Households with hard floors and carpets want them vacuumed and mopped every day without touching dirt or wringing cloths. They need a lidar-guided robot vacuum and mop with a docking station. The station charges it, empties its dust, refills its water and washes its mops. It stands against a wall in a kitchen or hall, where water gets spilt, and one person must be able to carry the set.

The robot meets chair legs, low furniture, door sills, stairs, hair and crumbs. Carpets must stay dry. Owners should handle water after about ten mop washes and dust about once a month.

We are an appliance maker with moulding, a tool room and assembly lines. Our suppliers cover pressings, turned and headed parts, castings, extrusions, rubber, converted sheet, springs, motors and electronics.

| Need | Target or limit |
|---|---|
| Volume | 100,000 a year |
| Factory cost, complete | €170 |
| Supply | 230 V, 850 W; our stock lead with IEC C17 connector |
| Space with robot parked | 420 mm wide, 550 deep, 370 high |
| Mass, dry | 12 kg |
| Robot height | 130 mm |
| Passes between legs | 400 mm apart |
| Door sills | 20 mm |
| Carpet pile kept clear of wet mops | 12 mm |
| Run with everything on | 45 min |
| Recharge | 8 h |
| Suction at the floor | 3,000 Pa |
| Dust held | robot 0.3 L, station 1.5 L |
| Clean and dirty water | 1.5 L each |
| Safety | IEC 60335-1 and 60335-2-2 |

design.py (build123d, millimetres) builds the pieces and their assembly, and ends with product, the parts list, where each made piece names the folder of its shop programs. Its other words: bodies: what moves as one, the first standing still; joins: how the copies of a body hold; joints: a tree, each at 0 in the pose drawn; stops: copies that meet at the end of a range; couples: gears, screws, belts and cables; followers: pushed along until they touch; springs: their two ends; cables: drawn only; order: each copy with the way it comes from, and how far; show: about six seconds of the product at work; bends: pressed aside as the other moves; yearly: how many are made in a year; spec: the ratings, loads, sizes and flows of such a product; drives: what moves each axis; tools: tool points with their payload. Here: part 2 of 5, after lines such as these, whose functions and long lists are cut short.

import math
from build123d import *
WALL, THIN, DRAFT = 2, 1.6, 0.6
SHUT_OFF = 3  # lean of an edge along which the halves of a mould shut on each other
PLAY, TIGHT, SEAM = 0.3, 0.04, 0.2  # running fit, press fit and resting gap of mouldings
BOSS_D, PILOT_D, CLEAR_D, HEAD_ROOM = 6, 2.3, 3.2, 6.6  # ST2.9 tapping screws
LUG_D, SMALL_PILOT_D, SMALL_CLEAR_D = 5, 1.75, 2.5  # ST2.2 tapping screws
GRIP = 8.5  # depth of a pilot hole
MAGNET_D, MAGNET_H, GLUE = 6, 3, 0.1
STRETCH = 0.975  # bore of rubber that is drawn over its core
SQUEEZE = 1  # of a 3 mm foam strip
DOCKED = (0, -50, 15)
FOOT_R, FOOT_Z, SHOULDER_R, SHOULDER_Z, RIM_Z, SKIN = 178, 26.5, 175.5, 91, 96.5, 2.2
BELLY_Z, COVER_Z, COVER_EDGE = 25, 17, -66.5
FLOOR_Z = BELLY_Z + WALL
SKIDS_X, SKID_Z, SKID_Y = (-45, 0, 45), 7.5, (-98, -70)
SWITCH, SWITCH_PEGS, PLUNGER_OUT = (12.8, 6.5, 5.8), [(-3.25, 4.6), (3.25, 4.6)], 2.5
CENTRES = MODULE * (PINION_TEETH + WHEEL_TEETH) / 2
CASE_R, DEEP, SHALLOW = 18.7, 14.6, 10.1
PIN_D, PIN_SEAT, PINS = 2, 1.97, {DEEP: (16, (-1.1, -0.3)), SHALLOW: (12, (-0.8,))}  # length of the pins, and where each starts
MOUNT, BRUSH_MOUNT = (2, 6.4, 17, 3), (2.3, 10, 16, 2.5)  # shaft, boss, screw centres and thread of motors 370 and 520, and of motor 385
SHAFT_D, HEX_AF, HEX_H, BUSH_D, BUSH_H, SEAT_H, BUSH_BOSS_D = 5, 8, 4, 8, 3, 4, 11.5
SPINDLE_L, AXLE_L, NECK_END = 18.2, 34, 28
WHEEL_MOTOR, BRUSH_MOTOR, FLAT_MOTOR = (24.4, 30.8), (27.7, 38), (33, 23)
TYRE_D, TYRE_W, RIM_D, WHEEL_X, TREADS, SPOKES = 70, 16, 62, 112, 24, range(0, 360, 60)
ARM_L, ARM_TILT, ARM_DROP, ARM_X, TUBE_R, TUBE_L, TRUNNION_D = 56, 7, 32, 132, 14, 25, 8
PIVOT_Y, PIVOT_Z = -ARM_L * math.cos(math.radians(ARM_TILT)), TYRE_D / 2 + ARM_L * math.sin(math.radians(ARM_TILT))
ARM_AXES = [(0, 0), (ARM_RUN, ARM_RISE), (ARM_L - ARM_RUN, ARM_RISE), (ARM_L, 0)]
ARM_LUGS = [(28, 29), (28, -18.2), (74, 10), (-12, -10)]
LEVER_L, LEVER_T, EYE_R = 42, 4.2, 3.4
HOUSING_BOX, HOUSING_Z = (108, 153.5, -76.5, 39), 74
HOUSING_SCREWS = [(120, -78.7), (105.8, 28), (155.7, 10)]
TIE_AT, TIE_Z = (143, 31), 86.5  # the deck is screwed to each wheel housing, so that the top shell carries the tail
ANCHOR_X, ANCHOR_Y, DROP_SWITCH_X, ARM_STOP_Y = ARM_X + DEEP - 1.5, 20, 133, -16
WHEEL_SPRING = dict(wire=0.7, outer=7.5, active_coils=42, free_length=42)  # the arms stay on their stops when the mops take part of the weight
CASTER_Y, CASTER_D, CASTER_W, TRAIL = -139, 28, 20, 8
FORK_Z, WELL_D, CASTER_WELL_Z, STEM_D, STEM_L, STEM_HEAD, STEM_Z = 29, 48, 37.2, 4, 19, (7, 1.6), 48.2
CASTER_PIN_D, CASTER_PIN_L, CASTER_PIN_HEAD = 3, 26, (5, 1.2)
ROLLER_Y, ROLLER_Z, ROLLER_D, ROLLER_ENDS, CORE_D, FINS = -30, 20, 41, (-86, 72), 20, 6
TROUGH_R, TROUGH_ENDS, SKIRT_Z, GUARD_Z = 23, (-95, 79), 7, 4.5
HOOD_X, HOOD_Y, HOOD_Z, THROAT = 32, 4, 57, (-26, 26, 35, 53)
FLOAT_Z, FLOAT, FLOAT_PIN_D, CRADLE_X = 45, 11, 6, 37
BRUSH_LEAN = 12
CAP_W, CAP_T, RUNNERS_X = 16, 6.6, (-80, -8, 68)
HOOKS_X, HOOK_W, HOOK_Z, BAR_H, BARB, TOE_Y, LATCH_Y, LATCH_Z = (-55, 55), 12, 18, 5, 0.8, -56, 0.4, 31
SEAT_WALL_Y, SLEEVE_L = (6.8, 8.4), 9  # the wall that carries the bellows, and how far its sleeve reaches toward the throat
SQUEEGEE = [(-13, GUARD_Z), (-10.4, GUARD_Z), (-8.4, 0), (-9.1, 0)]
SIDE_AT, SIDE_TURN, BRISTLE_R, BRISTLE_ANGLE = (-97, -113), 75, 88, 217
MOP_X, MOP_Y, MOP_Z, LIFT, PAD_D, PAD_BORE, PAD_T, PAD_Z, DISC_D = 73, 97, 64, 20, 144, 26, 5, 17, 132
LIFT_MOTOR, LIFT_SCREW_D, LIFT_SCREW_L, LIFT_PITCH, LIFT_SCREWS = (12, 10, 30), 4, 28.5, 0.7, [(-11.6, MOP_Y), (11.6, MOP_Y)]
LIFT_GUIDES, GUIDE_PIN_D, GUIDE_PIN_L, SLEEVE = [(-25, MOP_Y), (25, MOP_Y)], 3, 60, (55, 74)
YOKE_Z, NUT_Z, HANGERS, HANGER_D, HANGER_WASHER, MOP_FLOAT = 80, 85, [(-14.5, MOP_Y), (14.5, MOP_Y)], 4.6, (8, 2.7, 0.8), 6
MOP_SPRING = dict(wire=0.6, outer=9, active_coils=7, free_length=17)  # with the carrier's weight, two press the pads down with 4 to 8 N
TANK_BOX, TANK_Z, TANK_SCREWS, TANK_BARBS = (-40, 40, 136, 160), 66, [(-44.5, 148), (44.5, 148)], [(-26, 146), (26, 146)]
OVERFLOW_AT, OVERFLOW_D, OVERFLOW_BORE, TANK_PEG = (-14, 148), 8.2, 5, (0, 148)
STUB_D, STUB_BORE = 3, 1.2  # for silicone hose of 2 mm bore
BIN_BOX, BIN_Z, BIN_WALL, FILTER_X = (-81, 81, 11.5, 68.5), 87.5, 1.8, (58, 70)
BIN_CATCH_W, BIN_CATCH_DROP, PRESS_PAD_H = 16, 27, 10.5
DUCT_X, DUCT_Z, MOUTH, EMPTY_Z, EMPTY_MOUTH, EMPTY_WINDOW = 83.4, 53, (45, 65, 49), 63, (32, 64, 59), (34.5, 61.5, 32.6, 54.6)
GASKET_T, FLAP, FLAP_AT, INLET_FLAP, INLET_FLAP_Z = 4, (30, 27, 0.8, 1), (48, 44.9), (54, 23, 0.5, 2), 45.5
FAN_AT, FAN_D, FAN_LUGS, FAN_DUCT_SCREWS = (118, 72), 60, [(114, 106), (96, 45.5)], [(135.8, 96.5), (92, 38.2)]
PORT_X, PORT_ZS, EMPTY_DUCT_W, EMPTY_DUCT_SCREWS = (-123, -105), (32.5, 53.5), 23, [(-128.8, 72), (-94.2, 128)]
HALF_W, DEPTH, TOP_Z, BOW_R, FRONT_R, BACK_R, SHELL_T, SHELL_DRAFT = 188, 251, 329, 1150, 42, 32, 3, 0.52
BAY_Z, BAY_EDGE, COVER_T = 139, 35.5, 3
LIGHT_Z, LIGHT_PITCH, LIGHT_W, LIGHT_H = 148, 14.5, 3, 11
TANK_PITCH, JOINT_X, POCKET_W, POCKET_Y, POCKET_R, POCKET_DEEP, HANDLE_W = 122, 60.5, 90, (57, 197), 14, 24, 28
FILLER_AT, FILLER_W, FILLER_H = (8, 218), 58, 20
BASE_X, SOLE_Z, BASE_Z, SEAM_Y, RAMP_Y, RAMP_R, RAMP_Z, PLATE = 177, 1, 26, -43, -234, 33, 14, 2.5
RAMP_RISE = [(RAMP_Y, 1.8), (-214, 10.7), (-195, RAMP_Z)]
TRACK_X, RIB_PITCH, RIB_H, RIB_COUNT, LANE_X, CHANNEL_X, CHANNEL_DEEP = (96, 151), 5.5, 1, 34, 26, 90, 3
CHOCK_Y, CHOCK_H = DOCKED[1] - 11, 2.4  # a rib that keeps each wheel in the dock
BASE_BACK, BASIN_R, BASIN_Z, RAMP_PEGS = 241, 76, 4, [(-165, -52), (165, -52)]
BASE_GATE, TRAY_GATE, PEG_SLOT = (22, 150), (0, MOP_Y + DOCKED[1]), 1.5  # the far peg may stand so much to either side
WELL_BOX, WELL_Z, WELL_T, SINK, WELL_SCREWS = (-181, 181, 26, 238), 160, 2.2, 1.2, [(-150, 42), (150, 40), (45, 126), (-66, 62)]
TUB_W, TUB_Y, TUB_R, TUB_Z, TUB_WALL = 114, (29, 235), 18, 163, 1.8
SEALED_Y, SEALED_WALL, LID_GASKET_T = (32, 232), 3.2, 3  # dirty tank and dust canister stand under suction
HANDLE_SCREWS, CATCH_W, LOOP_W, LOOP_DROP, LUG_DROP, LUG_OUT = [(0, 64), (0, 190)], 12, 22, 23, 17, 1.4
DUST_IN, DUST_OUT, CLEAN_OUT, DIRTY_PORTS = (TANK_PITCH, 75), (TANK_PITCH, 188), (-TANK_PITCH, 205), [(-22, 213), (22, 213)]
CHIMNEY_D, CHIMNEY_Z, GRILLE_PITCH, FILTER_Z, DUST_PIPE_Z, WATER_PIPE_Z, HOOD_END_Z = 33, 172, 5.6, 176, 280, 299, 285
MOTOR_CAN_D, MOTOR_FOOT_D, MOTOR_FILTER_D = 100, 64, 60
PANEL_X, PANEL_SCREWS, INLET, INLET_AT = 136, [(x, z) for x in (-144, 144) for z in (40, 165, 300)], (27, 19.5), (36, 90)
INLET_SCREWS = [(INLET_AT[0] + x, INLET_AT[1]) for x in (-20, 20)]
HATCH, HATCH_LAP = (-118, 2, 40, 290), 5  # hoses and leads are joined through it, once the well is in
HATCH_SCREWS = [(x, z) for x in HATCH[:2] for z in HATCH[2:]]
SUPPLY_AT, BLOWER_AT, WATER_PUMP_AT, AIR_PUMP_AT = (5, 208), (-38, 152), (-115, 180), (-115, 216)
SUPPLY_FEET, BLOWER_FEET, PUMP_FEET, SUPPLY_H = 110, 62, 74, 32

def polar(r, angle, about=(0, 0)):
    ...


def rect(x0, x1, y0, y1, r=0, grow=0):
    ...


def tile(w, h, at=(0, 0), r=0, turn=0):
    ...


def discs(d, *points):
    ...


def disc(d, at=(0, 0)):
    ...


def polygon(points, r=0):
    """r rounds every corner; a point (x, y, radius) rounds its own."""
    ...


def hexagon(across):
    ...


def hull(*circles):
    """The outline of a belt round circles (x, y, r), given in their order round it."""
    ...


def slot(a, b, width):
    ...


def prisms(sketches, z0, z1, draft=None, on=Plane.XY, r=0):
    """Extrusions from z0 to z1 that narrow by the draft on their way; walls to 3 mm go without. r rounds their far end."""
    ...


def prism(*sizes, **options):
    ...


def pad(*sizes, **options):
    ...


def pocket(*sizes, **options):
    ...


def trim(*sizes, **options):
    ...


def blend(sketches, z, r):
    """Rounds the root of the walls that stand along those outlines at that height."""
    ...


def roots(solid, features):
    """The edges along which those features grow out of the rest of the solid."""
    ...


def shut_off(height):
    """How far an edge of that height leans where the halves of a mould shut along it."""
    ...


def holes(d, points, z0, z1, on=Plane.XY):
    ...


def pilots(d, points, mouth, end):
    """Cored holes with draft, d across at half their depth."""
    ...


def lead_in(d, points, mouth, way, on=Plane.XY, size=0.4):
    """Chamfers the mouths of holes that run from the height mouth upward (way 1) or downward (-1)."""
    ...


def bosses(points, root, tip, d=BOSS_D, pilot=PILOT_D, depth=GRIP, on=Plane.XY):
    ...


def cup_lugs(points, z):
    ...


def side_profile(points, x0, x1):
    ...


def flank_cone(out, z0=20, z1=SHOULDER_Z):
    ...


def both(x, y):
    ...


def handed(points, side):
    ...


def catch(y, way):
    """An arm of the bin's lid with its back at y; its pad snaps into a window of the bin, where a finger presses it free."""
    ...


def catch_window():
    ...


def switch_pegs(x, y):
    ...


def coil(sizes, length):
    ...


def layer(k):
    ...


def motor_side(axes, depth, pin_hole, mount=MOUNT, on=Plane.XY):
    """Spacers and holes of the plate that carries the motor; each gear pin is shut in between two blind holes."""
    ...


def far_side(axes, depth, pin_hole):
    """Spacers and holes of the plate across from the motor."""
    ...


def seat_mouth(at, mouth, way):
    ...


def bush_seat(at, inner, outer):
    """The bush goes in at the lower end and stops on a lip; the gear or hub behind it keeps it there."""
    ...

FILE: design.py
def open_case(circles, lugs, axes, depth, mount=MOUNT, flanged=False):
    """A case with the motor on its back, open toward its lid."""
    pad([hull(*circles), *discs(LUG_D, *lugs)], *((-WALL, depth) if flanged else (depth, -WALL)), 1)
    pocket(hull(*[(x, y, r - THIN) for x, y, r in circles]), depth, 0, r=THIN / 2)
    pilots(SMALL_PILOT_D, lugs, depth, depth - 6)
    motor_side(axes, depth, PIN_SEAT, mount)
    bush_seat(axes[-1], 0, -SEAT_H)
    away = math.degrees(math.atan2(axes[-1][1] - axes[-2][1], axes[-1][0] - axes[-2][0]))
    pad(tile(2, 6, polar(5.3, away, axes[-1]), turn=away), 0, layer(len(axes) - 2) - SEAM)  # thrust rib


def case_lid(circles, lugs, axes, depth):
    pad([hull(*circles), *discs(LUG_D, *lugs)], depth, depth + WALL)
    holes(SMALL_CLEAR_D, lugs, depth, depth + WALL)
    far_side(axes, depth, PIN_D + 0.1)
    bush_seat(axes[-1], depth, depth + SEAT_H)


# ---------------------------------------------------------------- robot: wheels and caster
LEVER_ANGLE = 90 + ARM_TILT + ARM_DROP / 2


def arm_circles(side):
    return [(x, y, CASE_R if x else TUBE_R) for x, y in handed(ARM_AXES, side)]


def lever_face(z):
    """How far from the pivot the lever's face stands at that height, at either end of its swing."""
    swing = math.radians(ARM_DROP / 2)
    return (z - PIVOT_Z) * math.tan(swing) + LEVER_T / 2 / math.cos(swing)


def arm_case(side):
    eye = polar(LEVER_L, side * LEVER_ANGLE)
    with BuildPart() as case:
        pad(tile(LEVER_L - 14, LEVER_T, polar((LEVER_L + 10) / 2, side * LEVER_ANGLE), turn=side * LEVER_ANGLE), DEEP, -WALL)
        open_case(arm_circles(side), handed(ARM_LUGS, side), handed(ARM_AXES, side), DEEP)
        pad(disc(2 * EYE_R, eye), DEEP, DEEP - 3)
        holes(2, [eye], DEEP - 3, DEEP)
        add(prism(disc(2 * TUBE_R - 0.36), -WALL, -TUBE_L) - prism(disc(WHEEL_MOTOR[0] + 0.8), -TUBE_L, -WALL, r=0.7))
    return case.part


def arm_lid(side):
    with BuildPart() as lid:
        case_lid(arm_circles(side), handed(ARM_LUGS, side), handed(ARM_AXES, side), DEEP)
        # A chamfer leads the bush's boss past the edge of the wheel well
        pocket(disc(BUSH_BOSS_D + 4, ARM_AXES[-1]) - disc(BUSH_BOSS_D - 2, ARM_AXES[-1]), DEEP + SEAT_H, DEEP + SEAT_H - 1.2, 45)
        pad(disc(TRUNNION_D), DEEP + WALL, HOUSING_BOX[1] - ARM_X)
        pocket(disc(4), HOUSING_BOX[1] - ARM_X, DEEP + WALL)
    return lid.part


def make_left_arm_case():
    return arm_case(1)


def make_right_arm_case():
    return arm_case(-1)


def make_left_arm_lid():
    return arm_lid(1)


def make_right_arm_lid():
    return arm_lid(-1)


EYE_Y, EYE_Z = polar(LEVER_L, 90 + ARM_DROP / 2, (PIVOT_Y, PIVOT_Z))
WHEEL_SPRING_L = ANCHOR_Y - 2.8 - EYE_Y - EYE_R
ANCHOR_Z = EYE_Z + WHEEL_SPRING["outer"] / 2 + 0.1
DROP_SWITCH_Y = PIVOT_Y + lever_face(HOUSING_Z + SWITCH[2] / 2 + 1) + PLUNGER_OUT - 1


def bearing_notches():
    """Round the arm's pivot in both side walls, open downward."""
    x0, x1, _, _ = HOUSING_BOX
    arch = lambda r: hull((PIVOT_Y, PIVOT_Z, r), (PIVOT_Y, PIVOT_Z - 40, r + shut_off(40)))
    reach = prism(rect(*HOUSING_BOX, 0, WALL), FLOOR_Z, HOUSING_Z, SHUT_OFF)
    return [prism(arch(r), *ends, 0, Plane.YZ) & reach for r, ends in ((TUBE_R - 0.15, (x0 - 3, x0 + 8)), (TRUNNION_D / 2 + 0.1, (x1 - 4, x1 + 3)))]


def make_left_wheel_housing():
    x0, x1, _, _ = HOUSING_BOX
    swing = lever_face(HOUSING_Z) + 0.05
    with BuildPart() as housing:
        pad(rect(*HOUSING_BOX, 7), FLOOR_Z, HOUSING_Z, r=1.5 * WALL)
        pad(discs(BOSS_D, *HOUSING_SCREWS), FLOOR_Z, FLOOR_Z + GRIP + 1.5)
        pocket(rect(*HOUSING_BOX, 5, -WALL), FLOOR_Z, HOUSING_Z - WALL, r=WALL / 2)
        holes(PILOT_D, HOUSING_SCREWS, FLOOR_Z, FLOOR_Z + GRIP)
        add(bearing_notches(), mode=Mode.SUBTRACT)
        pocket(rect(ARM_X - WALL - PLAY, ARM_X + DEEP + PLAY, PIVOT_Y - swing - 0.6, PIVOT_Y + swing), HOUSING_Z - WALL, HOUSING_Z)  # the lever's slot holds the arm sideways
        # The rib that the raised arm bears on
        arm = prism(Pos(PIVOT_Y, PIVOT_Z) * Rot(0, 0, -ARM_TILT) * hull(*[(x, y, r + 0.02) for x, y, r in arm_circles(1)]), x0, x1, 0, Plane.YZ)
        add(prism(rect(ARM_X + 4, x1 - 1.4, ARM_STOP_Y - 1, ARM_STOP_Y + 1), HOUSING_Z - WALL, PIVOT_Z + CASE_R) - arm)
        bosses([(ANCHOR_X, ANCHOR_Y)], HOUSING_Z, ANCHOR_Z, 5.4, depth=7)
        pad(disc(BOSS_D, TIE_AT), HOUSING_Z, TIE_Z)
        pilots(PILOT_D, [TIE_AT], TIE_Z, HOUSING_Z)
        lead_in(PILOT_D, [TIE_AT], TIE_Z, -1, size=0.3)
        pad(discs(2 - GLUE, *switch_pegs(DROP_SWITCH_X, DROP_SWITCH_Y)), HOUSING_Z, HOUSING_Z + 3)
    return housing.part


def make_right_wheel_housing():
    with BuildPart() as housing:
        add(mirror(make_left_wheel_housing(), Plane.YZ, mode=Mode.PRIVATE))
    return housing.part


def make_wheel_spring():
    return coil(WHEEL_SPRING, WHEEL_SPRING_L)


def tyre_keys():
    return prisms([tile(2.4, 2.4, polar(RIM_D / 2, a), turn=a) for a in SPOKES], TYRE_W, 0, 1)


def make_wheel_hub():
    """Its inner face lies at z = 0."""
    with BuildPart() as hub:
        pad(disc(RIM_D), TYRE_W, 0, 1)
        add(tyre_keys())
        pocket(disc(RIM_D - 2 * WALL), TYRE_W, WALL, 1, r=WALL / 2)
        pad(disc(14), WALL, 7)
        pad(disc(9), 7, TYRE_W - SEAM)
        pad([tile(25.5, 1.4, polar(17, a), turn=a) for a in SPOKES], WALL, 6.5)
        pocket(hexagon(HEX_AF + 0.1), 0, HEX_H + 0.5)
        holes(SHAFT_D - TIGHT, [(0, 0)], HEX_H, TYRE_W)
        pilots(SHAFT_D + SEAM, [(0, 0)], TYRE_W, HEX_H + 4.5)
    return hub.part


def make_tyre():
    with BuildPart() as tyre:
        pad(disc(TYRE_D), 0, TYRE_W, 0)
        chamfer(tyre.edges().filter_by(GeomType.CIRCLE), 0.8)
        pocket(disc(RIM_D * STRETCH), TYRE_W, 0, 1)
        add(tyre_keys(), mode=Mode.SUBTRACT)
        for z0, z1, turn in ((0, TYRE_W / 2 - 1, 0), (TYRE_W, TYRE_W / 2 + 1, 180 / TREADS)):
            angles = [turn + 360 * (k + 0.25) / TREADS for k in range(TREADS)]
            pocket([tile(3.2, 3, polar(TYRE_D / 2, a), turn=a) for a in angles], z0, z1)
    return tyre.part


def fork_pin():
    return prism(disc(CASTER_PIN_D - TIGHT, (-TRAIL, CASTER_D / 2)), -60, 60, 0, Plane.YZ)


def make_caster_fork():
    inner = CASTER_W / 2 + PLAY
    with BuildPart() as fork:
        pad(disc(WELL_D - 3), FORK_Z, FORK_Z + WALL)
        cheek = prism(hull((-TRAIL, CASTER_D / 2, 4), (-TRAIL + 3, FORK_Z + 10, 14)), -20, 20, 0, Plane.YZ)
        add([wall & cheek for wall in prisms([rect(s * inner, s * (inner + 2.8), -25, 15) for s in (1, -1)], FORK_Z, 5)])
        bosses([(0, 0)], FORK_Z + WALL, CASTER_WELL_Z - 0.1, 9, STEM_D - TIGHT, 9)
        add(fork_pin(), mode=Mode.SUBTRACT)
    return fork.part


def make_caster_wheel():
    with BuildPart() as wheel:
        with BuildSketch(Plane.XZ):
            with BuildLine():
                crown = ThreePointArc((11.5, -CASTER_W / 2), (CASTER_D / 2, 0), (11.5, CASTER_W / 2))  # a ball, flattened for an even wall
                Polyline(crown @ 1, (0, CASTER_W / 2), (0, -CASTER_W / 2), crown @ 0)
            make_face()
        revolve(axis=Axis.Z)
        for way in (1, -1):
            end = way * CASTER_W / 2
            add(prism(disc(21.2), end, 0.8 * way, 1) - prism(disc(7), 0.8 * way, end, 1), mode=Mode.SUBTRACT)
            pilots(CASTER_PIN_D + PLAY, [(0, 0)], end, 0)
    return wheel.part


def headed_pin(d, length, head_d, head_h):
    """Knurled where it is pressed into the fork."""
    with BuildPart() as pin:
        pad(disc(head_d), -head_h, 0)
        pad(disc(d), 0, length, 0)
        chamfer(pin.edges().group_by(Axis.Z)[-1], 0.4)
    return pin.part


def make_caster_stem():
    return headed_pin(STEM_D, STEM_L, *STEM_HEAD)


def make_caster_pin():
    return headed_pin(CASTER_PIN_D, CASTER_PIN_L, *CASTER_PIN_HEAD)


# ---------------------------------------------------------------- robot: roller brush
BRUSH_AXES = [polar(k * CENTRES, 90 + BRUSH_LEAN) for k in (2, 1, 0)]
BRUSH_CIRCLES = [(*BRUSH_AXES[0], 14), (*BRUSH_AXES[1], CASE_R), (0, 0, CASE_R - 0.2), (*BRUSH_AXES[1], CASE_R)]
BRUSH_LUGS = [polar(15.6, 60, BRUSH_AXES[0]), polar(15.6, 150, BRUSH_AXES[0]), (18.4, 9.8), (-15, -13.5)]


def trough_profile(r, bottom):
    arc = hull((ROLLER_Y, ROLLER_Z, r), (ROLLER_Y, ROLLER_Z - 40, r + 0.5))
    return arc & rect(-100, 100, bottom, 100)


def throat_core():
    return prism(rect(*THROAT, 3), -30, 0, 0, Plane.XZ)


def cap_notch():
    return prism(trough_profile(CAP_W / 2 + 0.1, SKIRT_Z), TROUGH_ENDS[0] - 3, TROUGH_ENDS[0] + 4, 0, Plane.YZ)


def hood_outline(grow):
    return rect(-HOOD_X, HOOD_X, ROLLER_Y, HOOD_Y + SEAM, max(3 + grow, 1.5), grow)


def hood_foot():
    """The room round the hood under its pivots, where its draft runs downward."""
    return prism(rect(-HOOD_X - 3, HOOD_X + 3, -4.5, HOOD_Y + 3), SKIRT_Z, ROLLER_Z, SHUT_OFF)


def finger_gap(x, y, way):
    return prism(rect(x - HOOK_W / 2 - PLAY, x + HOOK_W / 2 + PLAY, y + way * PLAY, y + way * (PLAY + WALL), 0, 0.4), SKIRT_Z, HOOK_Z - BAR_H, SHUT_OFF)


def brush_rooms():
    x0, x1 = TROUGH_ENDS
    trough = prism(trough_profile(TROUGH_R - WALL, 0), x0, x1, 0, Plane.YZ) & prism(rect(x0 + WALL, x1 + 5, -80, 20), SKIRT_Z, HOOD_Z)
    end_wall = trough.faces().sort_by(Axis.X)[0].edges()
    return [trough.solid().fillet(WALL / 2, end_wall - end_wall.sort_by(Axis.Z)[:1]), prism(hood_outline(-WALL), SKIRT_Z, HOOD_Z - WALL, r=WALL / 2)]


GUARD_HOOKS = [(x, y, way) for x in HOOKS_X for y, way in ((TOE_Y, -1), (LATCH_Y, 1))]


def make_brush_housing():
    x0, x1 = TROUGH_ENDS
    with BuildPart() as housing:
        pad(trough_profile(TROUGH_R, SKIRT_Z), x0, x1, 0, Plane.YZ)
        trim(rect(x0, x1 + 5, -80, 20), SKIRT_Z, HOOD_Z)
        upper, lower = (prism(hood_outline(-0.13), ROLLER_Z, end) for end in (HOOD_Z, SKIRT_Z))
        add([upper, lower])
        fillet(roots(housing.part, [upper]).filter_by(lambda edge: (edge @ 0.5).Z > ROLLER_Z), WALL / 2)
        add(prism(hood_outline(0), SKIRT_Z, ROLLER_Z) - hood_foot())
        # Loops for the guard: a bar between two cheeks, at each toe and each latch
        for x, y, way in GUARD_HOOKS:
            wall, half = ROLLER_Y + way * (TROUGH_R - 1), HOOK_W / 2 + PLAY
            loop = prism(rect(x - half - WALL, x + half + WALL, wall, y + way * (PLAY + WALL)), SKIRT_Z, HOOK_Z)
            eye = prism(rect(x - half, x + half, wall - way, y + way * PLAY), HOOK_Z, SKIRT_Z)
            add(loop - eye - finger_gap(x, y, way))
        add([*brush_rooms(), throat_core(), cap_notch()], mode=Mode.SUBTRACT)
        for side in (1, -1):
            pad(disc(FLOAT_PIN_D, (0, FLOAT_Z)), side * (HOOD_X - 1.5), side * (CRADLE_X + 2.5), on=Plane.YZ)
    return housing.part


def make_brush_gear_case():
    with BuildPart() as case:
        pad(Pos(-ROLLER_Y, -ROLLER_Z) * trough_profile(TROUGH_R + 0.3, SKIRT_Z), -WALL, 0)
        open_case(BRUSH_CIRCLES, BRUSH_LUGS, BRUSH_AXES, SHALLOW, BRUSH_MOUNT, flanged=True)
        spigot = (disc(2 * (TROUGH_R - WALL) - SEAM) - disc(2 * (TROUGH_R - 2 * WALL))) & rect(-30, 30, -8, 14)
        pad(spigot, -WALL, -2 * WALL)
    return case.part


def make_brush_gear_lid():
    with BuildPart() as lid:
        case_lid(BRUSH_CIRCLES, BRUSH_LUGS, BRUSH_AXES, SHALLOW)
    return lid.part


SCOOP = [(-13, SKIRT_Z), (-13, GUARD_Z + 1), (-11, GUARD_Z + 1), (1.5, THROAT[2] - 2), (-0.5, THROAT[2] - 1.2)]
LATCH_ROOT = ROLLER_Y + TROUGH_R + 0.6 - LATCH_Y


def scoop_blade(profile):
    return side_profile(profile, -40, 40) & prism(rect(WALL + 0.6 - HOOD_X, HOOD_X - WALL - 0.6, -20, 10), GUARD_Z, HOOD_Z, SHUT_OFF)


def hook_blade(profile, x, y, way):
    return side_profile([(y + way * u, z) for u, z in profile], x - HOOK_W, x + HOOK_W) & prism(tile(HOOK_W, 20, (x, y)), GUARD_Z, LATCH_Z + 1, SHUT_OFF)


def make_brush_guard():
    x0, x1 = TROUGH_ENDS
    reach = TROUGH_R + 1.4
    with BuildPart() as guard:
        pad([rect(x0 - 2.2, x1 - 0.2, ROLLER_Y - reach - THIN, ROLLER_Y + reach + THIN, 2), rect(-HOOD_X, HOOD_X, ROLLER_Y, HOOD_Y + 1, 2)], GUARD_Z, SKIRT_Z)
        pocket(rect(ROLLER_ENDS[0] - 1, ROLLER_ENDS[1] + 1, ROLLER_Y - 17, ROLLER_Y + 16.6, 2), GUARD_Z, SKIRT_Z)
        pad(rect(x0 - 2.2, x0 - 0.2, ROLLER_Y - 10, ROLLER_Y + 10), SKIRT_Z, SKIRT_Z + 7)
        # Runners that lift the housing onto a carpet
        front = ROLLER_Y - reach - THIN
        rise = side_profile([(front + 2, GUARD_Z), (front, GUARD_Z), (front - 4, SKID_Z + 0.5), (front - 4, SKID_Z + 3), (front + 2, SKID_Z + 3)], -100, 100)
        add([runner & rise for runner in prisms([rect(x - 1.2, x + 1.2, front - 4, front + 1) for x in RUNNERS_X], GUARD_Z, SKID_Z + 1.5)])
        # The scoop that leads up to the throat
        pocket(rect(WALL + 0.4 - HOOD_X, HOOD_X - WALL - 0.4, -10.4, HOOD_Y - 0.8), GUARD_Z, SKIRT_Z)
        add(scoop_blade(SCOOP))
        # Two toes hook in at the front; at the back, two folded latches come free when their tabs are pressed forward
        barb = [(0.14, HOOK_Z + 0.1), (PLAY + BARB, HOOK_Z + 0.1), (PLAY + BARB, HOOK_Z + 0.7), (-0.1, HOOK_Z + 3)]
        toe = [(0, SKIRT_Z), *barb, (0.3 - THIN, HOOK_Z + 3), (-THIN, SKIRT_Z)]
        latch = [(0, GUARD_Z), *barb, (-0.3, LATCH_Z), (LATCH_ROOT + 0.3, LATCH_Z), (LATCH_ROOT, SKIRT_Z), (LATCH_ROOT + THIN + 0.3, SKIRT_Z),
                 (LATCH_ROOT + THIN + 0.55, LATCH_Z - THIN), (-THIN - 0.25, LATCH_Z - THIN), (0.1 - THIN, GUARD_Z)]
        pocket([rect(x - HOOK_W / 2 - 0.5, x + HOOK_W / 2 + 0.5, LATCH_Y + LATCH_ROOT + THIN + 0.3, LATCH_Y) for x in HOOKS_X], GUARD_Z, SKIRT_Z)
        add([hook_blade(latch if way > 0 else toe, x, y, way) for x, y, way in GUARD_HOOKS])
    return guard.part


def make_squeegee():
    """The lip behind the roller: it shuts the mouth against the floor and turns crumbs up the scoop."""
    with BuildPart() as lip:
        pad(polygon(SQUEEGEE), 0, ROLLER_L, 0)
    return lip.part


BELLOWS_H = BIN_BOX[2] + 1 - SEAT_WALL_Y[1] + SEAM

def make_bellows():
    """Its flange lies at z = 0 on the chassis's wall, so that its lip stands still against the bin; the throat slides on its sleeve as the housing floats."""
    outline = lambda g: rect(*THROAT, 3 + g, g)
    with BuildPart() as bellows:
        pad(outline(3.6), 0, 1)
        pad(outline(3), BELLOWS_H, 1, 25)
        pad(outline(SEAM), 0, -SLEEVE_L)
        pocket(outline(2), BELLOWS_H, 1, 25)
        pocket(outline(-1), 1, -SLEEVE_L)
    return bellows.part


ROLLER_L = ROLLER_ENDS[1] - ROLLER_ENDS[0]
FIN_OUTLINE = [polar(r, 360 * k / FINS + a) for k in range(FINS) for r, a in ((12, -5), (ROLLER_D / 2, 6), (ROLLER_D / 2, 10), (12, 5), (12, 17.5), (12, 30), (12, 42.5))]


def make_roller_tube():
    with BuildPart() as tube:
        pad(disc(CORE_D), 0, ROLLER_L, 0)
        holes(CORE_D - 2 * WALL, [(0, 0)], 0, ROLLER_L)
    return tube.part


def make_roller_fins():
    with BuildPart() as fins:
        pad(polygon(FIN_OUTLINE), 0, ROLLER_L, 0)
        holes(CORE_D * STRETCH, [(0, 0)], 0, ROLLER_L)
    return fins.part


def roller_plug(flange):
    pad(disc(CORE_D + 4), 0, -WALL)
    pad(disc(CORE_D - 2 * WALL - GLUE / 2), 0, 8)
    pad(disc(13.5), -WALL, -flange) if flange > WALL else None


def make_drive_plug():
    with BuildPart() as plug:
        roller_plug(HEX_H + 0.4)
        pocket(hexagon(HEX_AF + PLAY), -HEX_H - 0.4, 0)
        pocket(disc(12), 8, WALL)
    return plug.part


def make_idle_plug():
    with BuildPart() as plug:
        roller_plug(WALL)
        add(prism(disc(13), 8, 0) - prism(disc(8.4), 0, 8), mode=Mode.SUBTRACT)
        pilots(SHAFT_D + 0.14, [(0, 0)], -WALL, 6.8)
    return plug.part


def make_roller_cap():
    with BuildPart() as cap:
        pad(slot((0, 0), (0, -20), CAP_W) & rect(-20, 20, SKIRT_Z - ROLLER_Z, 20), 0, CAP_T)
        holes(BUSH_D - TIGHT, [(0, 0)], CAP_T, CAP_T - BUSH_H)
        holes(SHAFT_D + 1, [(0, 0)], CAP_T - BUSH_H, THIN)
        seat_mouth((0, 0), CAP_T, -1)
        pocket(rect(-6, 6, SKIRT_Z - ROLLER_Z + WALL, -6, 1), CAP_T, THIN)
    return cap.part


# ---------------------------------------------------------------- robot: side brush and mops
DRIVE_AXES = [(0, 0), (CENTRES, 0), polar(CENTRES, 60), (0, 0)]
DRIVE_CIRCLES = [(x, y, CASE_R) for x, y in DRIVE_AXES[:3]]
DRIVE_LUGS = [polar(CASE_R + 1.6 + CENTRES / 2 / math.sqrt(3), a, polar(CENTRES / math.sqrt(3), 30)) for a in (30, 150, 270)]


def upright(at, z, turn):
    return Plane((*at, z), x_dir=(*polar(1, turn), 0), z_dir=(0, 0, -1))


SIDE_FRAME = upright(SIDE_AT, FLOOR_Z + DEEP + WALL, SIDE_TURN)
MOP_FRAMES = [upright((MOP_X, MOP_Y), MOP_Z, 180), upright((-MOP_X, MOP_Y), MOP_Z, 60)]
HEX_DOWN = layer(2) + SPINDLE_L


def make_drive_case():
    """Side brush and both mops share this case"""
    with BuildPart() as case:
        pad([hull(*DRIVE_CIRCLES), *discs(LUG_D, *DRIVE_LUGS)], 0, DEEP + WALL, 1)
        pocket(hull(*[(x, y, r - THIN) for x, y, r in DRIVE_CIRCLES]), 0, DEEP, 1, r=THIN / 2)
        pilots(SMALL_PILOT_D, DRIVE_LUGS, 0, 6)
        pilots(SMALL_PILOT_D, DRIVE_LUGS, DEEP + WALL, DEEP + WALL - 6)
        far_side(DRIVE_AXES, DEEP, PIN_SEAT)
        pad(disc(BUSH_BOSS_D), DEEP + WALL, NECK_END, 1)
        pocket(disc(SHAFT_D + 1.6), DEEP, NECK_END, 1.5)
        holes(BUSH_D - TIGHT, [(0, 0)], DEEP, DEEP + BUSH_H)
        holes(BUSH_D - TIGHT, [(0, 0)], NECK_END, NECK_END - BUSH_H)
        seat_mouth((0, 0), DEEP, 1)
        seat_mouth((0, 0), NECK_END, -1)
    return case.part


def drive_lid(on):
    pad([hull(*DRIVE_CIRCLES), *discs(LUG_D, *DRIVE_LUGS)], 0, -WALL, on=on)
    holes(SMALL_CLEAR_D, DRIVE_LUGS, 0, -WALL, on)
    motor_side(DRIVE_AXES, DEEP, PIN_D + 0.1, on=on)


def make_side_drive_lid():
    with BuildPart() as lid:
        drive_lid(Plane.XY)
    return lid.part


def hexagon_socket(root, bottom):
    """The hub that takes a spindle's head from z = 0 down, with a magnet under it"""
    for end in (-0.2, bottom):
        pad(disc(14), root, end)
    pocket(hexagon(HEX_AF + SEAM), -0.2, -HEX_H)
    holes(MAGNET_D + GLUE, [(0, 0)], -HEX_H, -HEX_H - MAGNET_H)


SIDE_HUB_Z = SIDE_FRAME.origin.Z - HEX_DOWN
MOP_HUB_Z = MOP_Z - HEX_DOWN


BRISTLE_Z = -SIDE_HUB_Z
ARM_BACK = [(6, -1.6), (30, -1.6), (46, -9.4)]
ARM_BELLY = [(6, -4.6), (29, -4.6), (46, -12.9)]
TUFT_ROOT, TUFT_W = 36, 2.4
TUFT_BACK = [(TUFT_ROOT, -4.6), (46, -9.5), (53, BRISTLE_Z + 2.5), (62, BRISTLE_Z + 1.5), (BRISTLE_R, BRISTLE_Z + 1.2)]
TUFT_BELLY = [(TUFT_ROOT, -6), (46, -10.9), (52.5, BRISTLE_Z + 1.2), (61, BRISTLE_Z), (BRISTLE_R, BRISTLE_Z)]


def make_side_brush():
    """A groove at the end of each arm takes a tuft of bristles"""
    with BuildPart() as brush:
        plan = prism(polygon([(5, -3), (47, -2.3), (47, 2.3), (5, 3)]), BRISTLE_Z, 0, 0)
        groove = prism(polygon([*TUFT_BELLY[:3], (TUFT_BELLY[2][0], 0), (TUFT_ROOT, 0)]), -(TUFT_W + GLUE) / 2, (TUFT_W + GLUE) / 2, 0, Plane.XZ)
        with PolarLocations(0, 3):
            add((prism(polygon(ARM_BACK + ARM_BELLY[::-1]), -5, 5, 0, Plane.XZ) & plan) - groove)
        hexagon_socket(-3, -HEX_H - MAGNET_H - 1.5)
    return brush.part


def make_bristle_tuft():
    """The bristles, which lie bent on the floor, are drawn as one blade"""
    half = [(TUFT_ROOT, TUFT_W / 2), (48, TUFT_W / 2), (BRISTLE_R, 1.6)]
    with BuildPart() as tuft:
        pad(polygon(TUFT_BACK + TUFT_BELLY[::-1]), -5, 5, 0, Plane.XZ)
        trim(polygon(half + [(x, -y) for x, y in half[::-1]]), BRISTLE_Z, 0, 0)
    return tuft.part


def lift_cap_outline(grow=0):
    return tile(LIFT_MOTOR[0] + 3.6 + 2 * grow, LIFT_MOTOR[1] + 3.6 + 2 * grow, r=1.2 + grow)


def guide_sleeves(root, ends):
    for z in ends:
        pad(discs(7, *LIFT_GUIDES), root, z, 1)
    for z in ends:
        pocket(discs(GUIDE_PIN_D + 0.4, *LIFT_GUIDES), z, sum(ends) / 2)
    lead_in(GUIDE_PIN_D + 0.4, LIFT_GUIDES, ends[0], 1)


def make_mop_carrier():
    """Both motor plates, and the bridge with its guide sleeves, which hangs from the yoke"""
    with BuildPart() as carrier:
        pad(rect(-45, 45, MOP_Y - 12, MOP_Y + 12), MOP_Z, MOP_Z + WALL)
        for frame in MOP_FRAMES:
            drive_lid(frame)
        pad([rect(-52, 52, MOP_Y + s * 10, MOP_Y + s * 11.6) for s in (1, -1)], MOP_Z + WALL, MOP_Z + 7)
        fillet(carrier.edges().filter_by(Axis.X).sort_by_distance((0, MOP_Y, MOP_Z + WALL))[:2], THIN / 2)
        pocket([Pos(0, MOP_Y) * lift_cap_outline(0.5), *discs(HANGER_D + 0.8, *HANGERS)], MOP_Z, MOP_Z + WALL)
        guide_sleeves(MOP_Z + 1, SLEEVE)
    return carrier.part


def make_lift_yoke():
    """It rides on the lift screw. The carrier hangs on its two posts, and springs round them press the mops on the floor"""
    cap_top = FLOOR_Z + LIFT_MOTOR[2] + THIN
    with BuildPart() as yoke:
        pad(rect(-30, 30, MOP_Y - 7, MOP_Y + 7, 2), YOKE_Z, YOKE_Z + WALL, 1)
        pad([rect(-27, 27, MOP_Y + s * 5.2, MOP_Y + s * 6.6) for s in (1, -1)], YOKE_Z + WALL, NUT_Z - 0.5, 1)
        pad([disc(9, (0, MOP_Y)), *discs(7, *LIFT_GUIDES)], YOKE_Z + WALL, NUT_Z, 1)
        pad(disc(9, (0, MOP_Y)), YOKE_Z, cap_top + LIFT + 0.1, 1)
        pilots(5 - TIGHT, [(0, MOP_Y)], NUT_Z, cap_top + LIFT)
        pocket(discs(GUIDE_PIN_D + 0.4, *LIFT_GUIDES), YOKE_Z, NUT_Z)
        pad(discs(HANGER_D + PLAY, *HANGERS), YOKE_Z, MOP_Z)
        pilots(SMALL_PILOT_D, HANGERS, MOP_Z, MOP_Z + 6.6)
    return yoke.part


MOP_SPRING_L = YOKE_Z - MOP_Z - WALL


def make_mop_spring():
    return coil(MOP_SPRING, MOP_SPRING_L)


def lift_lead_notch():
    return prism(rect(-3, 3, -LIFT_MOTOR[1], 0), 0, 10, SHUT_OFF)


def make_lift_cap():
    """It holds the lift motor down when the mops press on the floor"""
    w, d, h = LIFT_MOTOR
    with BuildPart() as cap:
        pad(lift_cap_outline(), 0, h + THIN)
        cup_lugs([(x, 0) for x, _ in LIFT_SCREWS], 0)
        pocket(tile(w + 0.8, d + 0.8), 0, h)
        pocket(discs(2.1, *both(w / 2 - PLAY, d / 2 - PLAY), *both(w / 2 - PLAY, PLAY - d / 2)), 0, h)  # round corners, which clear those of the gearbox
        add(lift_lead_notch(), mode=Mode.SUBTRACT)
        holes(LIFT_SCREW_D + 1, [(0, 0)], h, h + THIN)
    return cap.part


PAD_TOP = PAD_Z + PAD_T - MOP_HUB_Z


def make_mop_disc():
    """Water drips through its holes onto the pad"""
    with BuildPart() as mop_disc:
        pad(disc(DISC_D), PAD_TOP, PAD_TOP + WALL)
        pad(disc(PAD_BORE - 0.4), PAD_TOP, PAD_TOP - 1.5)
        pocket([slot(polar(42, a), polar(54, a), 14) for a in range(0, 360, 30)], PAD_TOP, PAD_TOP + WALL)
        hexagon_socket(PAD_TOP, PAD_TOP - 1.5)
        pocket(disc(9), PAD_TOP - 1.5, -HEX_H - MAGNET_H - WALL)
    return mop_disc.part


def make_mop_pad():
    with BuildPart() as cloth:
        pad(disc(PAD_D), 0, PAD_T, 0)
        holes(PAD_BORE, [(0, 0)], 0, PAD_T)
    return cloth.part


# ---------------------------------------------------------------- robot: air and water
def bin_inset(z):
    return (BIN_Z - z) * math.tan(math.radians(DRAFT))


FLAP_SEAT = Pos(BIN_BOX[0] + bin_inset(FLAP_AT[1]), *FLAP_AT) * Rot(0, -DRAFT, 0) * Plane.YZ.location


def bin_cores():
    """Inlet and front catch; rear catch; outlet to the fan; emptying window, in the recess of its flap."""
    y0, y1, top = MOUTH
    front = prisms([rect(*THROAT, 2, -1), catch_window()], 0, -BIN_BOX[2] - 4, 0, Plane.XZ)
    back = prisms(catch_window(), -80, 4 - BIN_BOX[3], 0, Plane.XZ)
    recess = prism(tile(FLAP[0] + 2 * SEAM, FLAP[1] + 2 * SEAM, FLAP_AT, FLAP[3]), -90, -76, 0, Plane.YZ) & FLAP_SEAT * prism(tile(60, 60), -20, FLAP[2], 0)
    return front, back, prisms(rect(y0, y1 - 1, FLOOR_Z + 4, top - 1, 1), 90, 76, 0, Plane.YZ), [recess, prism(rect(*EMPTY_WINDOW, 1), -90, -76, 0, Plane.YZ)]


def make_bin():
    _, _, y0, y1 = BIN_BOX
    with BuildPart() as dust_bin:
        pad(rect(*BIN_BOX, 3), BIN_Z, FLOOR_Z)
        chamfer(dust_bin.edges().group_by(Axis.Z)[0], 1.3)  # lead-in between the gaskets
        pocket(rect(*BIN_BOX, 1.5, -BIN_WALL), BIN_Z, FLOOR_Z + BIN_WALL, r=BIN_WALL / 2)
        ribs = [rect(x + s * 0.1, x + s * 2.3, y + w * 1.2, y + w * 6) for x, s in zip(FILTER_X, (-1, 1)) for y, w in ((y0, 1), (y1, -1))]
        pad(ribs, FLOOR_Z + BIN_WALL, BIN_Z - 6)
        # The floor slopes up to the sill of the emptying window
        sill, foot = BIN_BOX[0] + BIN_WALL, FLOOR_Z + BIN_WALL
        add(prism(polygon([(sill, foot), (sill + 14, foot), (sill, EMPTY_WINDOW[2] - SEAM)]), -y0 - BIN_WALL, BIN_WALL - y1, 0, Plane.XZ))
        add([core for cores in bin_cores() for core in cores], mode=Mode.SUBTRACT)
    return dust_bin.part


def make_bin_lid():
    _, _, y0, y1 = BIN_BOX
    grips = lambda g: [tile(30 + 2 * g, 12 + 2 * g, (0, (y0 + y1) / 2 + s * 11), 4 + g) for s in (1, -1)]
    with BuildPart() as lid:
        pad(rect(*BIN_BOX, 3), BIN_Z, BIN_Z + WALL)
        plug = prism(rect(*BIN_BOX, 1.5, -BIN_WALL - SEAM), BIN_Z, BIN_Z - 3) - prism(rect(*BIN_BOX, 0, -BIN_WALL - SEAM - THIN), BIN_Z, BIN_Z - 3)
        add(plug - prisms([rect(-BIN_CATCH_W / 2 - 4, BIN_CATCH_W / 2 + 4, 0, 100), rect(*FILTER_X, 0, 100, 0, PLAY)], BIN_Z, BIN_Z - 3))
        pad(grips(THIN), BIN_Z, BIN_Z - 9, r=1.5 * THIN)
        blend(grips(THIN), BIN_Z, THIN / 2)
        pocket(grips(0), BIN_Z + WALL, BIN_Z - 9 + THIN, r=THIN / 2)
        catch(y0 + BIN_WALL + PLAY, -1)
        catch(y1 - BIN_WALL - PLAY, 1)
    return lid.part


def rubber_flap(w, h, t, r):
    with BuildPart() as flap:
        pad(tile(w, h, r=r), 0, t)
    return flap.part


def make_bin_flap():
    return rubber_flap(*FLAP)


def make_inlet_flap():
    return rubber_flap(*INLET_FLAP)


def gasket_window(mouth):
    y0, y1, top = mouth
    return y0, y1, FLOOR_Z + SEAM + GASKET_T, top


def mouth_gasket(mouth):
    with BuildPart() as gasket:
        pad(rect(*gasket_window(mouth), 1, GASKET_T), 0, GASKET_T, 0)
        pocket(rect(*gasket_window(mouth), 1), 0, GASKET_T, 0)
    return gasket.part


def make_duct_gasket():
    return mouth_gasket(MOUTH)


def make_emptying_gasket():
    return mouth_gasket(EMPTY_MOUTH)


def fan_duct_plan():
    y0, y1, _ = MOUTH
    return polygon([(DUCT_X, y0 - 3), (126, y0 - 3), (142, 60), (142, 84), (124, 104), (108, 104), (DUCT_X, y1 + 3)], 3)


def duct_mouth(mouth, side):
    y0, y1, top = mouth
    return prism(rect(side * (DUCT_X - 3), side * (DUCT_X + 5), y0, y1), FLOOR_Z, top, SHUT_OFF)


def make_fan_duct():
    with BuildPart() as duct:
        pad(fan_duct_plan(), FLOOR_Z, DUCT_Z)
        pad(disc(BOSS_D + 1, FAN_LUGS[0]), FLOOR_Z, DUCT_Z)
        cup_lugs(FAN_DUCT_SCREWS, FLOOR_Z)
        pocket(offset(fan_duct_plan(), -WALL, mode=Mode.PRIVATE), FLOOR_Z, DUCT_Z - WALL, r=THIN / 2)
        add(duct_mouth(MOUTH, 1), mode=Mode.SUBTRACT)
        pocket(disc(3.2, FAN_LUGS[0]), FLOOR_Z, DUCT_Z - GRIP - WALL)
        pad(disc(BOSS_D, FAN_LUGS[1]), DUCT_Z - WALL, DUCT_Z - GRIP - 1.2)
        pilots(PILOT_D, FAN_LUGS, DUCT_Z, DUCT_Z - GRIP)
        # A grille keeps fingers from the impeller while the bin is out
        bars = [tile(FAN_D, THIN, (FAN_AT[0], FAN_AT[1] + k * GRILLE_PITCH)) for k in range(-2, 3)]
        pocket(disc(30, FAN_AT) - bars, DUCT_Z - WALL, DUCT_Z)
    return duct.part


def emptying_duct_plan():
    y0, y1, _ = EMPTY_MOUTH
    x0, x1 = PORT_X[0] - WALL, PORT_X[0] + EMPTY_DUCT_W + WALL
    return polygon([(-DUCT_X, y0 - 4), (-92, y0 - 4), (x0, 58), (x0, 170), (x1, 170), (x1, 76), (-90, y1 + 4), (-DUCT_X, y1 + 4)], 3)


def make_emptying_duct():
    with BuildPart() as duct:
        pad(emptying_duct_plan(), FLOOR_Z, EMPTY_Z)
        cup_lugs(EMPTY_DUCT_SCREWS, FLOOR_Z)
        pocket(offset(emptying_duct_plan(), -WALL, mode=Mode.PRIVATE), FLOOR_Z, EMPTY_Z - WALL, r=THIN / 2)
        add(duct_mouth(EMPTY_MOUTH, -1), mode=Mode.SUBTRACT)
        add(flank_cone(-SKIN - PLAY), mode=Mode.INTERSECT)
    return duct.part


def make_water_tank():
    """When it is full it vents and overflows through its standpipe, out under the belly and into the wash tray."""
    with BuildPart() as tank:
        pad(rect(*TANK_BOX, 4), TANK_Z, FLOOR_Z, r=1.5 * THIN)
        pad([slot((x, y), (0.85 * x, y), 7) for x, y in TANK_SCREWS], TANK_Z, TANK_Z - WALL)
        pocket(rect(*TANK_BOX, 2.4, -THIN), TANK_Z, FLOOR_Z + THIN, r=THIN / 2)
        holes(SMALL_CLEAR_D, TANK_SCREWS, TANK_Z - WALL, TANK_Z)
        pad([disc(OVERFLOW_D, OVERFLOW_AT), disc(LUG_D, TANK_PEG)], FLOOR_Z, BELLY_Z)
        pad(disc(OVERFLOW_D + 0.4, OVERFLOW_AT), FLOOR_Z + THIN, TANK_Z - 3)
        pocket(disc(OVERFLOW_BORE, OVERFLOW_AT), BELLY_Z, TANK_Z - 3)
    return tank.part


def make_water_tank_lid():
    with BuildPart() as lid:
        pad(rect(*TANK_BOX, 4), TANK_Z, TANK_Z + THIN)
        add(prism(rect(*TANK_BOX, 2.3, -THIN - 0.1), TANK_Z, TANK_Z - 2) - prism(rect(*TANK_BOX, 1, -THIN - 1.4), TANK_Z, TANK_Z - 2))
        pad(disc(6.6, TANK_BARBS[1]), TANK_Z, FLOOR_Z + 4)  # dip tube
        pocket(disc(3.4, TANK_BARBS[1]), FLOOR_Z + 4, TANK_Z)
        bosses(TANK_BARBS, TANK_Z + THIN, TANK_Z + 7, STUB_D, STUB_BORE, 8)
    return lid.part


# ---------------------------------------------------------------- station: skin
def station_outline(inset=0):
    """The plan at the top, with its bowed face."""
    cx = HALF_W - FRONT_R
    cy = BOW_R - math.sqrt((BOW_R - FRONT_R) ** 2 - cx**2)
    start = math.degrees(math.atan2(cy - BOW_R, cx))
    front = [polar(FRONT_R - inset, a, (cx, cy)) for a in (start, start / 2, 0)]
    back = [polar(BACK_R - inset, a, (HALF_W - BACK_R, DEPTH - BACK_R)) for a in (0, 45, 90)]
    flip = lambda points: [(-x, y) for x, y in points]
    with BuildSketch() as sketch:
        with BuildLine():
            ThreePointArc(flip(front)[0], (0, inset), front[0])
            for f, b in ((front, back), (flip(front), flip(back))):
                ThreePointArc(*f)
                Line(f[2], b[0])
                ThreePointArc(*b)
            Line(back[2], flip(back)[2])
        make_face()
    return sketch.sketch


def shell_inset(z):
    return (TOP_Z - z) * math.tan(math.radians(SHELL_DRAFT))


LIGHTS = [k * LIGHT_PITCH for k in (-1, 0, 1)]
LEDGE_Z = TOP_Z - WELL_T
PANEL_FRAME = Plane((0, DEPTH - SHELL_T - shell_inset(0), 0), x_dir=(1, 0, 0), z_dir=(0, -math.cos(math.radians(SHELL_DRAFT)), math.sin(math.radians(SHELL_DRAFT))))


def light_outline(at, grow=0):
    reach = (LIGHT_H - LIGHT_W) / 2
    return slot((at[0], at[1] - reach), (at[0], at[1] + reach), LIGHT_W + 2 * grow)


def station_shell_cores():
    """Bay and light slots in the face."""
    bay = prism(rect(-220, 220, -40, BAY_EDGE + 0.8), 0, BAY_Z, SHELL_DRAFT)
    lights = prisms([light_outline((x, LIGHT_Z), 0.1) for x in LIGHTS], 3, -8, 0, Plane.XZ)
    opening = prism(rect(-PANEL_X, PANEL_X, DEPTH - 15, DEPTH + 30, 0, -shell_inset(TOP_Z)), 0, TOP_Z + 1, SHELL_DRAFT)
    return [bay, *lights], [opening, *prisms(discs(CLEAR_D + 0.4, *PANEL_SCREWS), -DEPTH - 3, 10 - DEPTH, 0, Plane.XZ)]


def make_station_shell():
    with BuildPart() as shell:
        pad(station_outline(), TOP_Z, SOLE_Z, SHELL_DRAFT)
        pocket(station_outline(SHELL_T), TOP_Z, 0, SHELL_DRAFT)
        pocket(station_outline(SHELL_T - 1.3), TOP_Z, LEDGE_Z)  # ledge for the well
        add([core for cores in station_shell_cores() for core in cores], mode=Mode.SUBTRACT)
    return shell.part


def make_light_guide():
    with BuildPart() as guide:
        pad(light_outline((0, 0)), 0, SHELL_T)
        pad(tile(8, LIGHT_H + 3, r=1), 0, -1.5)  # flange
    return guide.part


def make_rear_panel():
    """Its rim lies at z = 0 behind the shell's ends"""
    bottom, top = SOLE_Z + PLATE, LEDGE_Z - 0.1
    field = lambda g: polygon([(s * (PANEL_X - PLAY - shell_inset(TOP_Z - z) - g), z + w * g) for s, z, w in ((-1, bottom, 1), (1, bottom, 1), (1, top, -1), (-1, top, -1))])
    with BuildPart() as panel:
        pad(rect(-152, 152, bottom, top), 0, PLATE)
        pad(field(0), 0, -SHELL_T)
        pocket(field(PLATE), PLATE, PLATE - SHELL_T)
        bosses(PANEL_SCREWS, PLATE, 7, pilot=PILOT_D, depth=7)
        vents = [slot((70, z), (120, z), 3) for z in range(36, 100, 7)]
        pocket(vents + [tile(INLET[0] + 2 * SEAM, INLET[1] + 2 * SEAM, INLET_AT, 2)], -SHELL_T, PLATE - SHELL_T)
        pad(discs(BOSS_D + 0.4, *INLET_SCREWS), PLATE - SHELL_T, 7)
        holes(PILOT_D, INLET_SCREWS, -SHELL_T, GRIP - SHELL_T)
        pad(rect(*HATCH, 7, HATCH_LAP + 3), PLATE - SHELL_T, 2 * PLATE - SHELL_T)
        pocket(rect(*HATCH, 4, HATCH_LAP), -SHELL_T, PLATE - SHELL_T)
        pocket(rect(*HATCH, 12), PLATE - SHELL_T, 2 * PLATE - SHELL_T)
        pad(discs(BOSS_D, *HATCH_SCREWS), 2 * PLATE - SHELL_T, 7)
        holes(PILOT_D, HATCH_SCREWS, PLATE - SHELL_T, 7)
    return panel.part


def make_service_cover():
    """It lies flush in the rear panel"""
    with BuildPart() as cover:
        pad(rect(*HATCH, 4 - PLAY, HATCH_LAP - PLAY), -SHELL_T, PLATE - SHELL_T)
        holes(CLEAR_D, HATCH_SCREWS, -SHELL_T, PLATE - SHELL_T)
    return cover.part


def pocket_outline(grow=0):
    return rect(-POCKET_W / 2, POCKET_W / 2, *POCKET_Y, POCKET_R + grow, grow)


def tub_outline(ends, inset=0):
    return rect(-TUB_W / 2, TUB_W / 2, *ends, TUB_R - inset, -inset)


POCKET_Z, LID_UNDER = TOP_Z + COVER_T - POCKET_DEEP, TOP_Z + SEAM
SEALED_Z = LID_UNDER - LID_GASKET_T + SQUEEZE
LATCHES = list(zip(SEALED_Y, (-1, 1)))


def loop_windows():
    return [prism(rect(-CATCH_W / 2 - PLAY, CATCH_W / 2 + PLAY, LID_UNDER - LUG_DROP - 0.1, LID_UNDER), -y + way, -y - way * 45, 0, Plane.XZ) for y, way in LATCHES]


def container_lid(place):
    """A lid about its container's own middle; place: -1 left, 0 middle, 1 right."""
    x0, x1 = {-1: (-250, -JOINT_X - PLAY), 0: (PLAY - JOINT_X, JOINT_X - PLAY), 1: (JOINT_X + PLAY, 250)}[place]
    plan = (station_outline() & rect(x0, x1, -10, DEPTH + 10)).face()
    plan = plan.fillet_2d(4, [v for v in plan.vertices() if abs(abs(v.X) - JOINT_X) < 1])
    pad(Pos(-place * TANK_PITCH, 0) * plan, TOP_Z + SEAM, TOP_Z + COVER_T)
    pad(pocket_outline(WALL), TOP_Z + SEAM, POCKET_Z - WALL, 1.5, r=1.5 * WALL)
    blend(pocket_outline(WALL), LID_UNDER, WALL / 2)
    pocket(pocket_outline(), TOP_Z + COVER_T, POCKET_Z, 1.5, r=WALL / 2)
    holes(CLEAR_D, HANDLE_SCREWS, POCKET_Z - WALL, POCKET_Z)
    # The plug that enters the tub, and the loops that snap over its lugs outside the gasket
    ends, wall = (TUB_Y, TUB_WALL) if place < 0 else (SEALED_Y, SEALED_WALL)
    add(prism(tub_outline(ends, wall + SEAM), LID_UNDER, TOP_Z - 6) - prism(tub_outline(ends, wall + SEAM + THIN), TOP_Z - 6, LID_UNDER))
    blend([tub_outline(ends, wall + SEAM), tub_outline(ends, wall + SEAM + THIN)], LID_UNDER, THIN / 2)
    if place >= 0:
        for (y, way), window in zip(LATCHES, loop_windows()):
            loop = prism(rect(-LOOP_W / 2, LOOP_W / 2, y + way * SEAM, y + way * 2.4), LID_UNDER, LID_UNDER - LOOP_DROP, 0.5)
            lead = side_profile([(y + way * u, LID_UNDER - LOOP_DROP + z) for u, z in ((0, -0.1), (1.6, -0.1), (0, 4))], -LOOP_W, LOOP_W)
            add(loop - window - lead)


def make_clean_tank_lid():
    with BuildPart() as lid:
        container_lid(-1)
        pad(tile(FILLER_W + 2 * WALL, FILLER_H + 2 * WALL, FILLER_AT, 7), TOP_Z + SEAM, TOP_Z - 4)
        pocket(tile(FILLER_W, FILLER_H, FILLER_AT, 5), TOP_Z + COVER_T, TOP_Z - 2)
        pocket(tile(FILLER_W - 8, FILLER_H - 6, FILLER_AT, 3), TOP_Z - 2, TOP_Z - 4)
    return lid.part


def make_dirty_tank_lid():
    with BuildPart() as lid:
        container_lid(0)
        # A hood turns the incoming water down, away from the suction pipe
        hood, bore = disc(22, DIRTY_PORTS[1]), disc(18.6, DIRTY_PORTS[1])
        add(prism(hood, LID_UNDER, HOOD_END_Z) - prism(bore, HOOD_END_Z, LID_UNDER, r=WALL / 2))
        blend(hood, LID_UNDER, WALL / 2)
    return lid.part


def make_dust_lid():
    with BuildPart() as lid:
        container_lid(1)
    return lid.part


def make_lid_gasket():
    with BuildPart() as gasket:
        pad(tub_outline(SEALED_Y), 0, LID_GASKET_T)
        pocket(tub_outline(SEALED_Y, SEALED_WALL), 0, LID_GASKET_T)
    return gasket.part


def make_filler_cap():
    with BuildPart() as cap:
        pad(tile(FILLER_W - 1, FILLER_H - 1, r=4.5), 0, 3)
        # Plug, its vent slot, and a notch for a nail
        pad(tile(FILLER_W - 8 + 2 * PLAY, FILLER_H - 6 + 2 * SEAM, r=3), 0, -5, 0)
        pocket([tile(FILLER_W - 13, FILLER_H - 11, r=1), rect(-FILLER_W / 2, 0, -0.75, 0.75)], -5, 0)
        pocket(disc(8, (-FILLER_W / 2 - 0.4, 0)), 0, 3)
    return cap.part


def make_handle():
    top = TOP_Z + COVER_T
    bar = lambda g: rect(-HANDLE_W / 2, HANDLE_W / 2, POCKET_Y[0] + 0.6, POCKET_Y[1] - 0.6, 0, g)
    with BuildPart() as handle:
        pad(bar(0), top - 9, top, 1)
        chamfer(handle.edges().group_by(Axis.Z)[-1], 0.6)
        pocket(bar(-WALL), top - 9, top - PLATE, 1, r=WALL / 2)
        bosses(HANDLE_SCREWS, top - PLATE, POCKET_Z)
    return handle.part


def ramp_solid(rise=0, x0=-200, x1=200):
    """All that lies under the ramp's curve, raised by rise."""
    curve = [(y, z + rise) for y, z in RAMP_RISE]
    with BuildSketch() as profile:
        with BuildLine():
            ThreePointArc(*curve)
            Polyline(curve[2], (SEAM_Y + 5, curve[2][1]), (SEAM_Y + 5, -10), (RAMP_Y, -10), curve[0])
        make_face()
    return prism(profile.sketch, x0, x1, 0, Plane.YZ)


def ramp_height(y):
    arc = Edge.make_three_point_arc(*RAMP_RISE)
    return min(RAMP_Z, arc.arc_center.Y + math.sqrt(arc.radius**2 - (y - arc.arc_center.X) ** 2)) if y < RAMP_RISE[2][0] else RAMP_Z


def ramp_plan(inset=0):
    plan = rect(-BASE_X, BASE_X, RAMP_Y, SEAM_Y - PLAY, 0, -inset).face()
    return plan.fillet_2d(RAMP_R - inset, plan.vertices().group_by(Axis.Y)[0])


def make_ramp():
    channels = lambda g, z0, z1: prisms([rect(s * LANE_X, s * CHANNEL_X, RAMP_Y - 30, -62, 10 + g, g) for s in (1, -1)], z0, z1, 20)
    near, far = RAMP_PEGS
    sockets = lambda d: [disc(d, near), slot(polar(PEG_SLOT, 180, far), polar(PEG_SLOT, 0, far), d)]
    with BuildPart() as ramp:
        add(prism(ramp_plan(), 0, 20, 1) & ramp_solid())
        lane = prism(rect(-LANE_X - 1, LANE_X + 1, RAMP_Y + 4, -66), 0, 20, 5)
        add(lane & ramp_solid(RIB_H))
        floor = ramp_solid(-CHANNEL_DEEP).fuse(prism(rect(-200, 200, -300, 0), -5, 3.4, 0))
        add([c - floor for c in channels(1.5, 18, 1)], mode=Mode.SUBTRACT)
        ribs = []
        for k in range(RIB_COUNT):
            y = RAMP_Y + 4 + k * RIB_PITCH
            z, slope = ramp_height(y), ramp_height(y + 0.5) - ramp_height(y - 0.5)
            rib = [(y + dy, z + dz + slope * dy) for dy, dz in ((-2, -0.4), (2, -0.4), (1, RIB_H), (-1, RIB_H))]
            ribs += [side_profile(rib, s * TRACK_X[0], s * TRACK_X[1]) for s in (1, -1)]
        add(ribs)
        # Chocks ahead of the docked wheels
        chock = [(CHOCK_Y + dy, RAMP_Z + dz) for dy, dz in ((-4, -0.4), (2.4, -0.4), (0.8, CHOCK_H), (-0.8, CHOCK_H))]
        add([side_profile(chock, s * (WHEEL_X - 4), s * (WHEEL_X + TYRE_W + 4)) for s in (1, -1)])
        # Hollow underside with ribs, and sockets for the base's pegs: a round one that locates the ramp, and a slot
        room = prism(ramp_plan(PLATE) & rect(-200, 200, RAMP_Y + 9, 0), 0, 20, 1) & ramp_solid(-PLATE)
        roof = Shell(room.faces().filter_by(lambda face: face.normal_at().Z > 0.5))
        room = room.solid().fillet(PLATE / 2, [edge for edge in roof.edges() if abs((edge @ 0.5).Y - RAMP_RISE[2][0]) > 0.1])
        room -= [c - ramp_solid(-CHANNEL_DEEP - PLATE) for c in channels(1.5 + PLATE, 18, 1)]
        room -= prisms([rect(x - 1, x + 1, RAMP_Y, 0) for x in (-140, -120, -58, 0, 58, 120, 140)] + sockets(10), RAMP_Z, -1)
        add(room, mode=Mode.SUBTRACT)
        pocket([rect(x - 7.4 - play, x + 7.4 + play, y - 7, SEAM_Y + 2) for (x, y), play in zip(RAMP_PEGS, (0, PEG_SLOT))], 0, SOLE_Z + PLATE + 0.05)
        pocket(sockets(6.2), SOLE_Z, RAMP_Z - PLATE)
    return ramp.part


def basin_outline(inset=0):
    return slot(*both(MOP_X, MOP_Y + DOCKED[1]), 2 * (BASIN_R - inset))


def feet_at(at, span):
    return [(at[0] + s * span / 2, at[1]) for s in (-1, 1)]


UNIT_SCREWS = feet_at(SUPPLY_AT, SUPPLY_FEET) + feet_at(BLOWER_AT, BLOWER_FEET) + feet_at(WATER_PUMP_AT, PUMP_FEET) + feet_at(AIR_PUMP_AT, PUMP_FEET)
MOTOR_CAN_SCREWS = [polar(MOTOR_CAN_D / 2 + 4, a, DUST_OUT) for a in (130, 205, 315)]
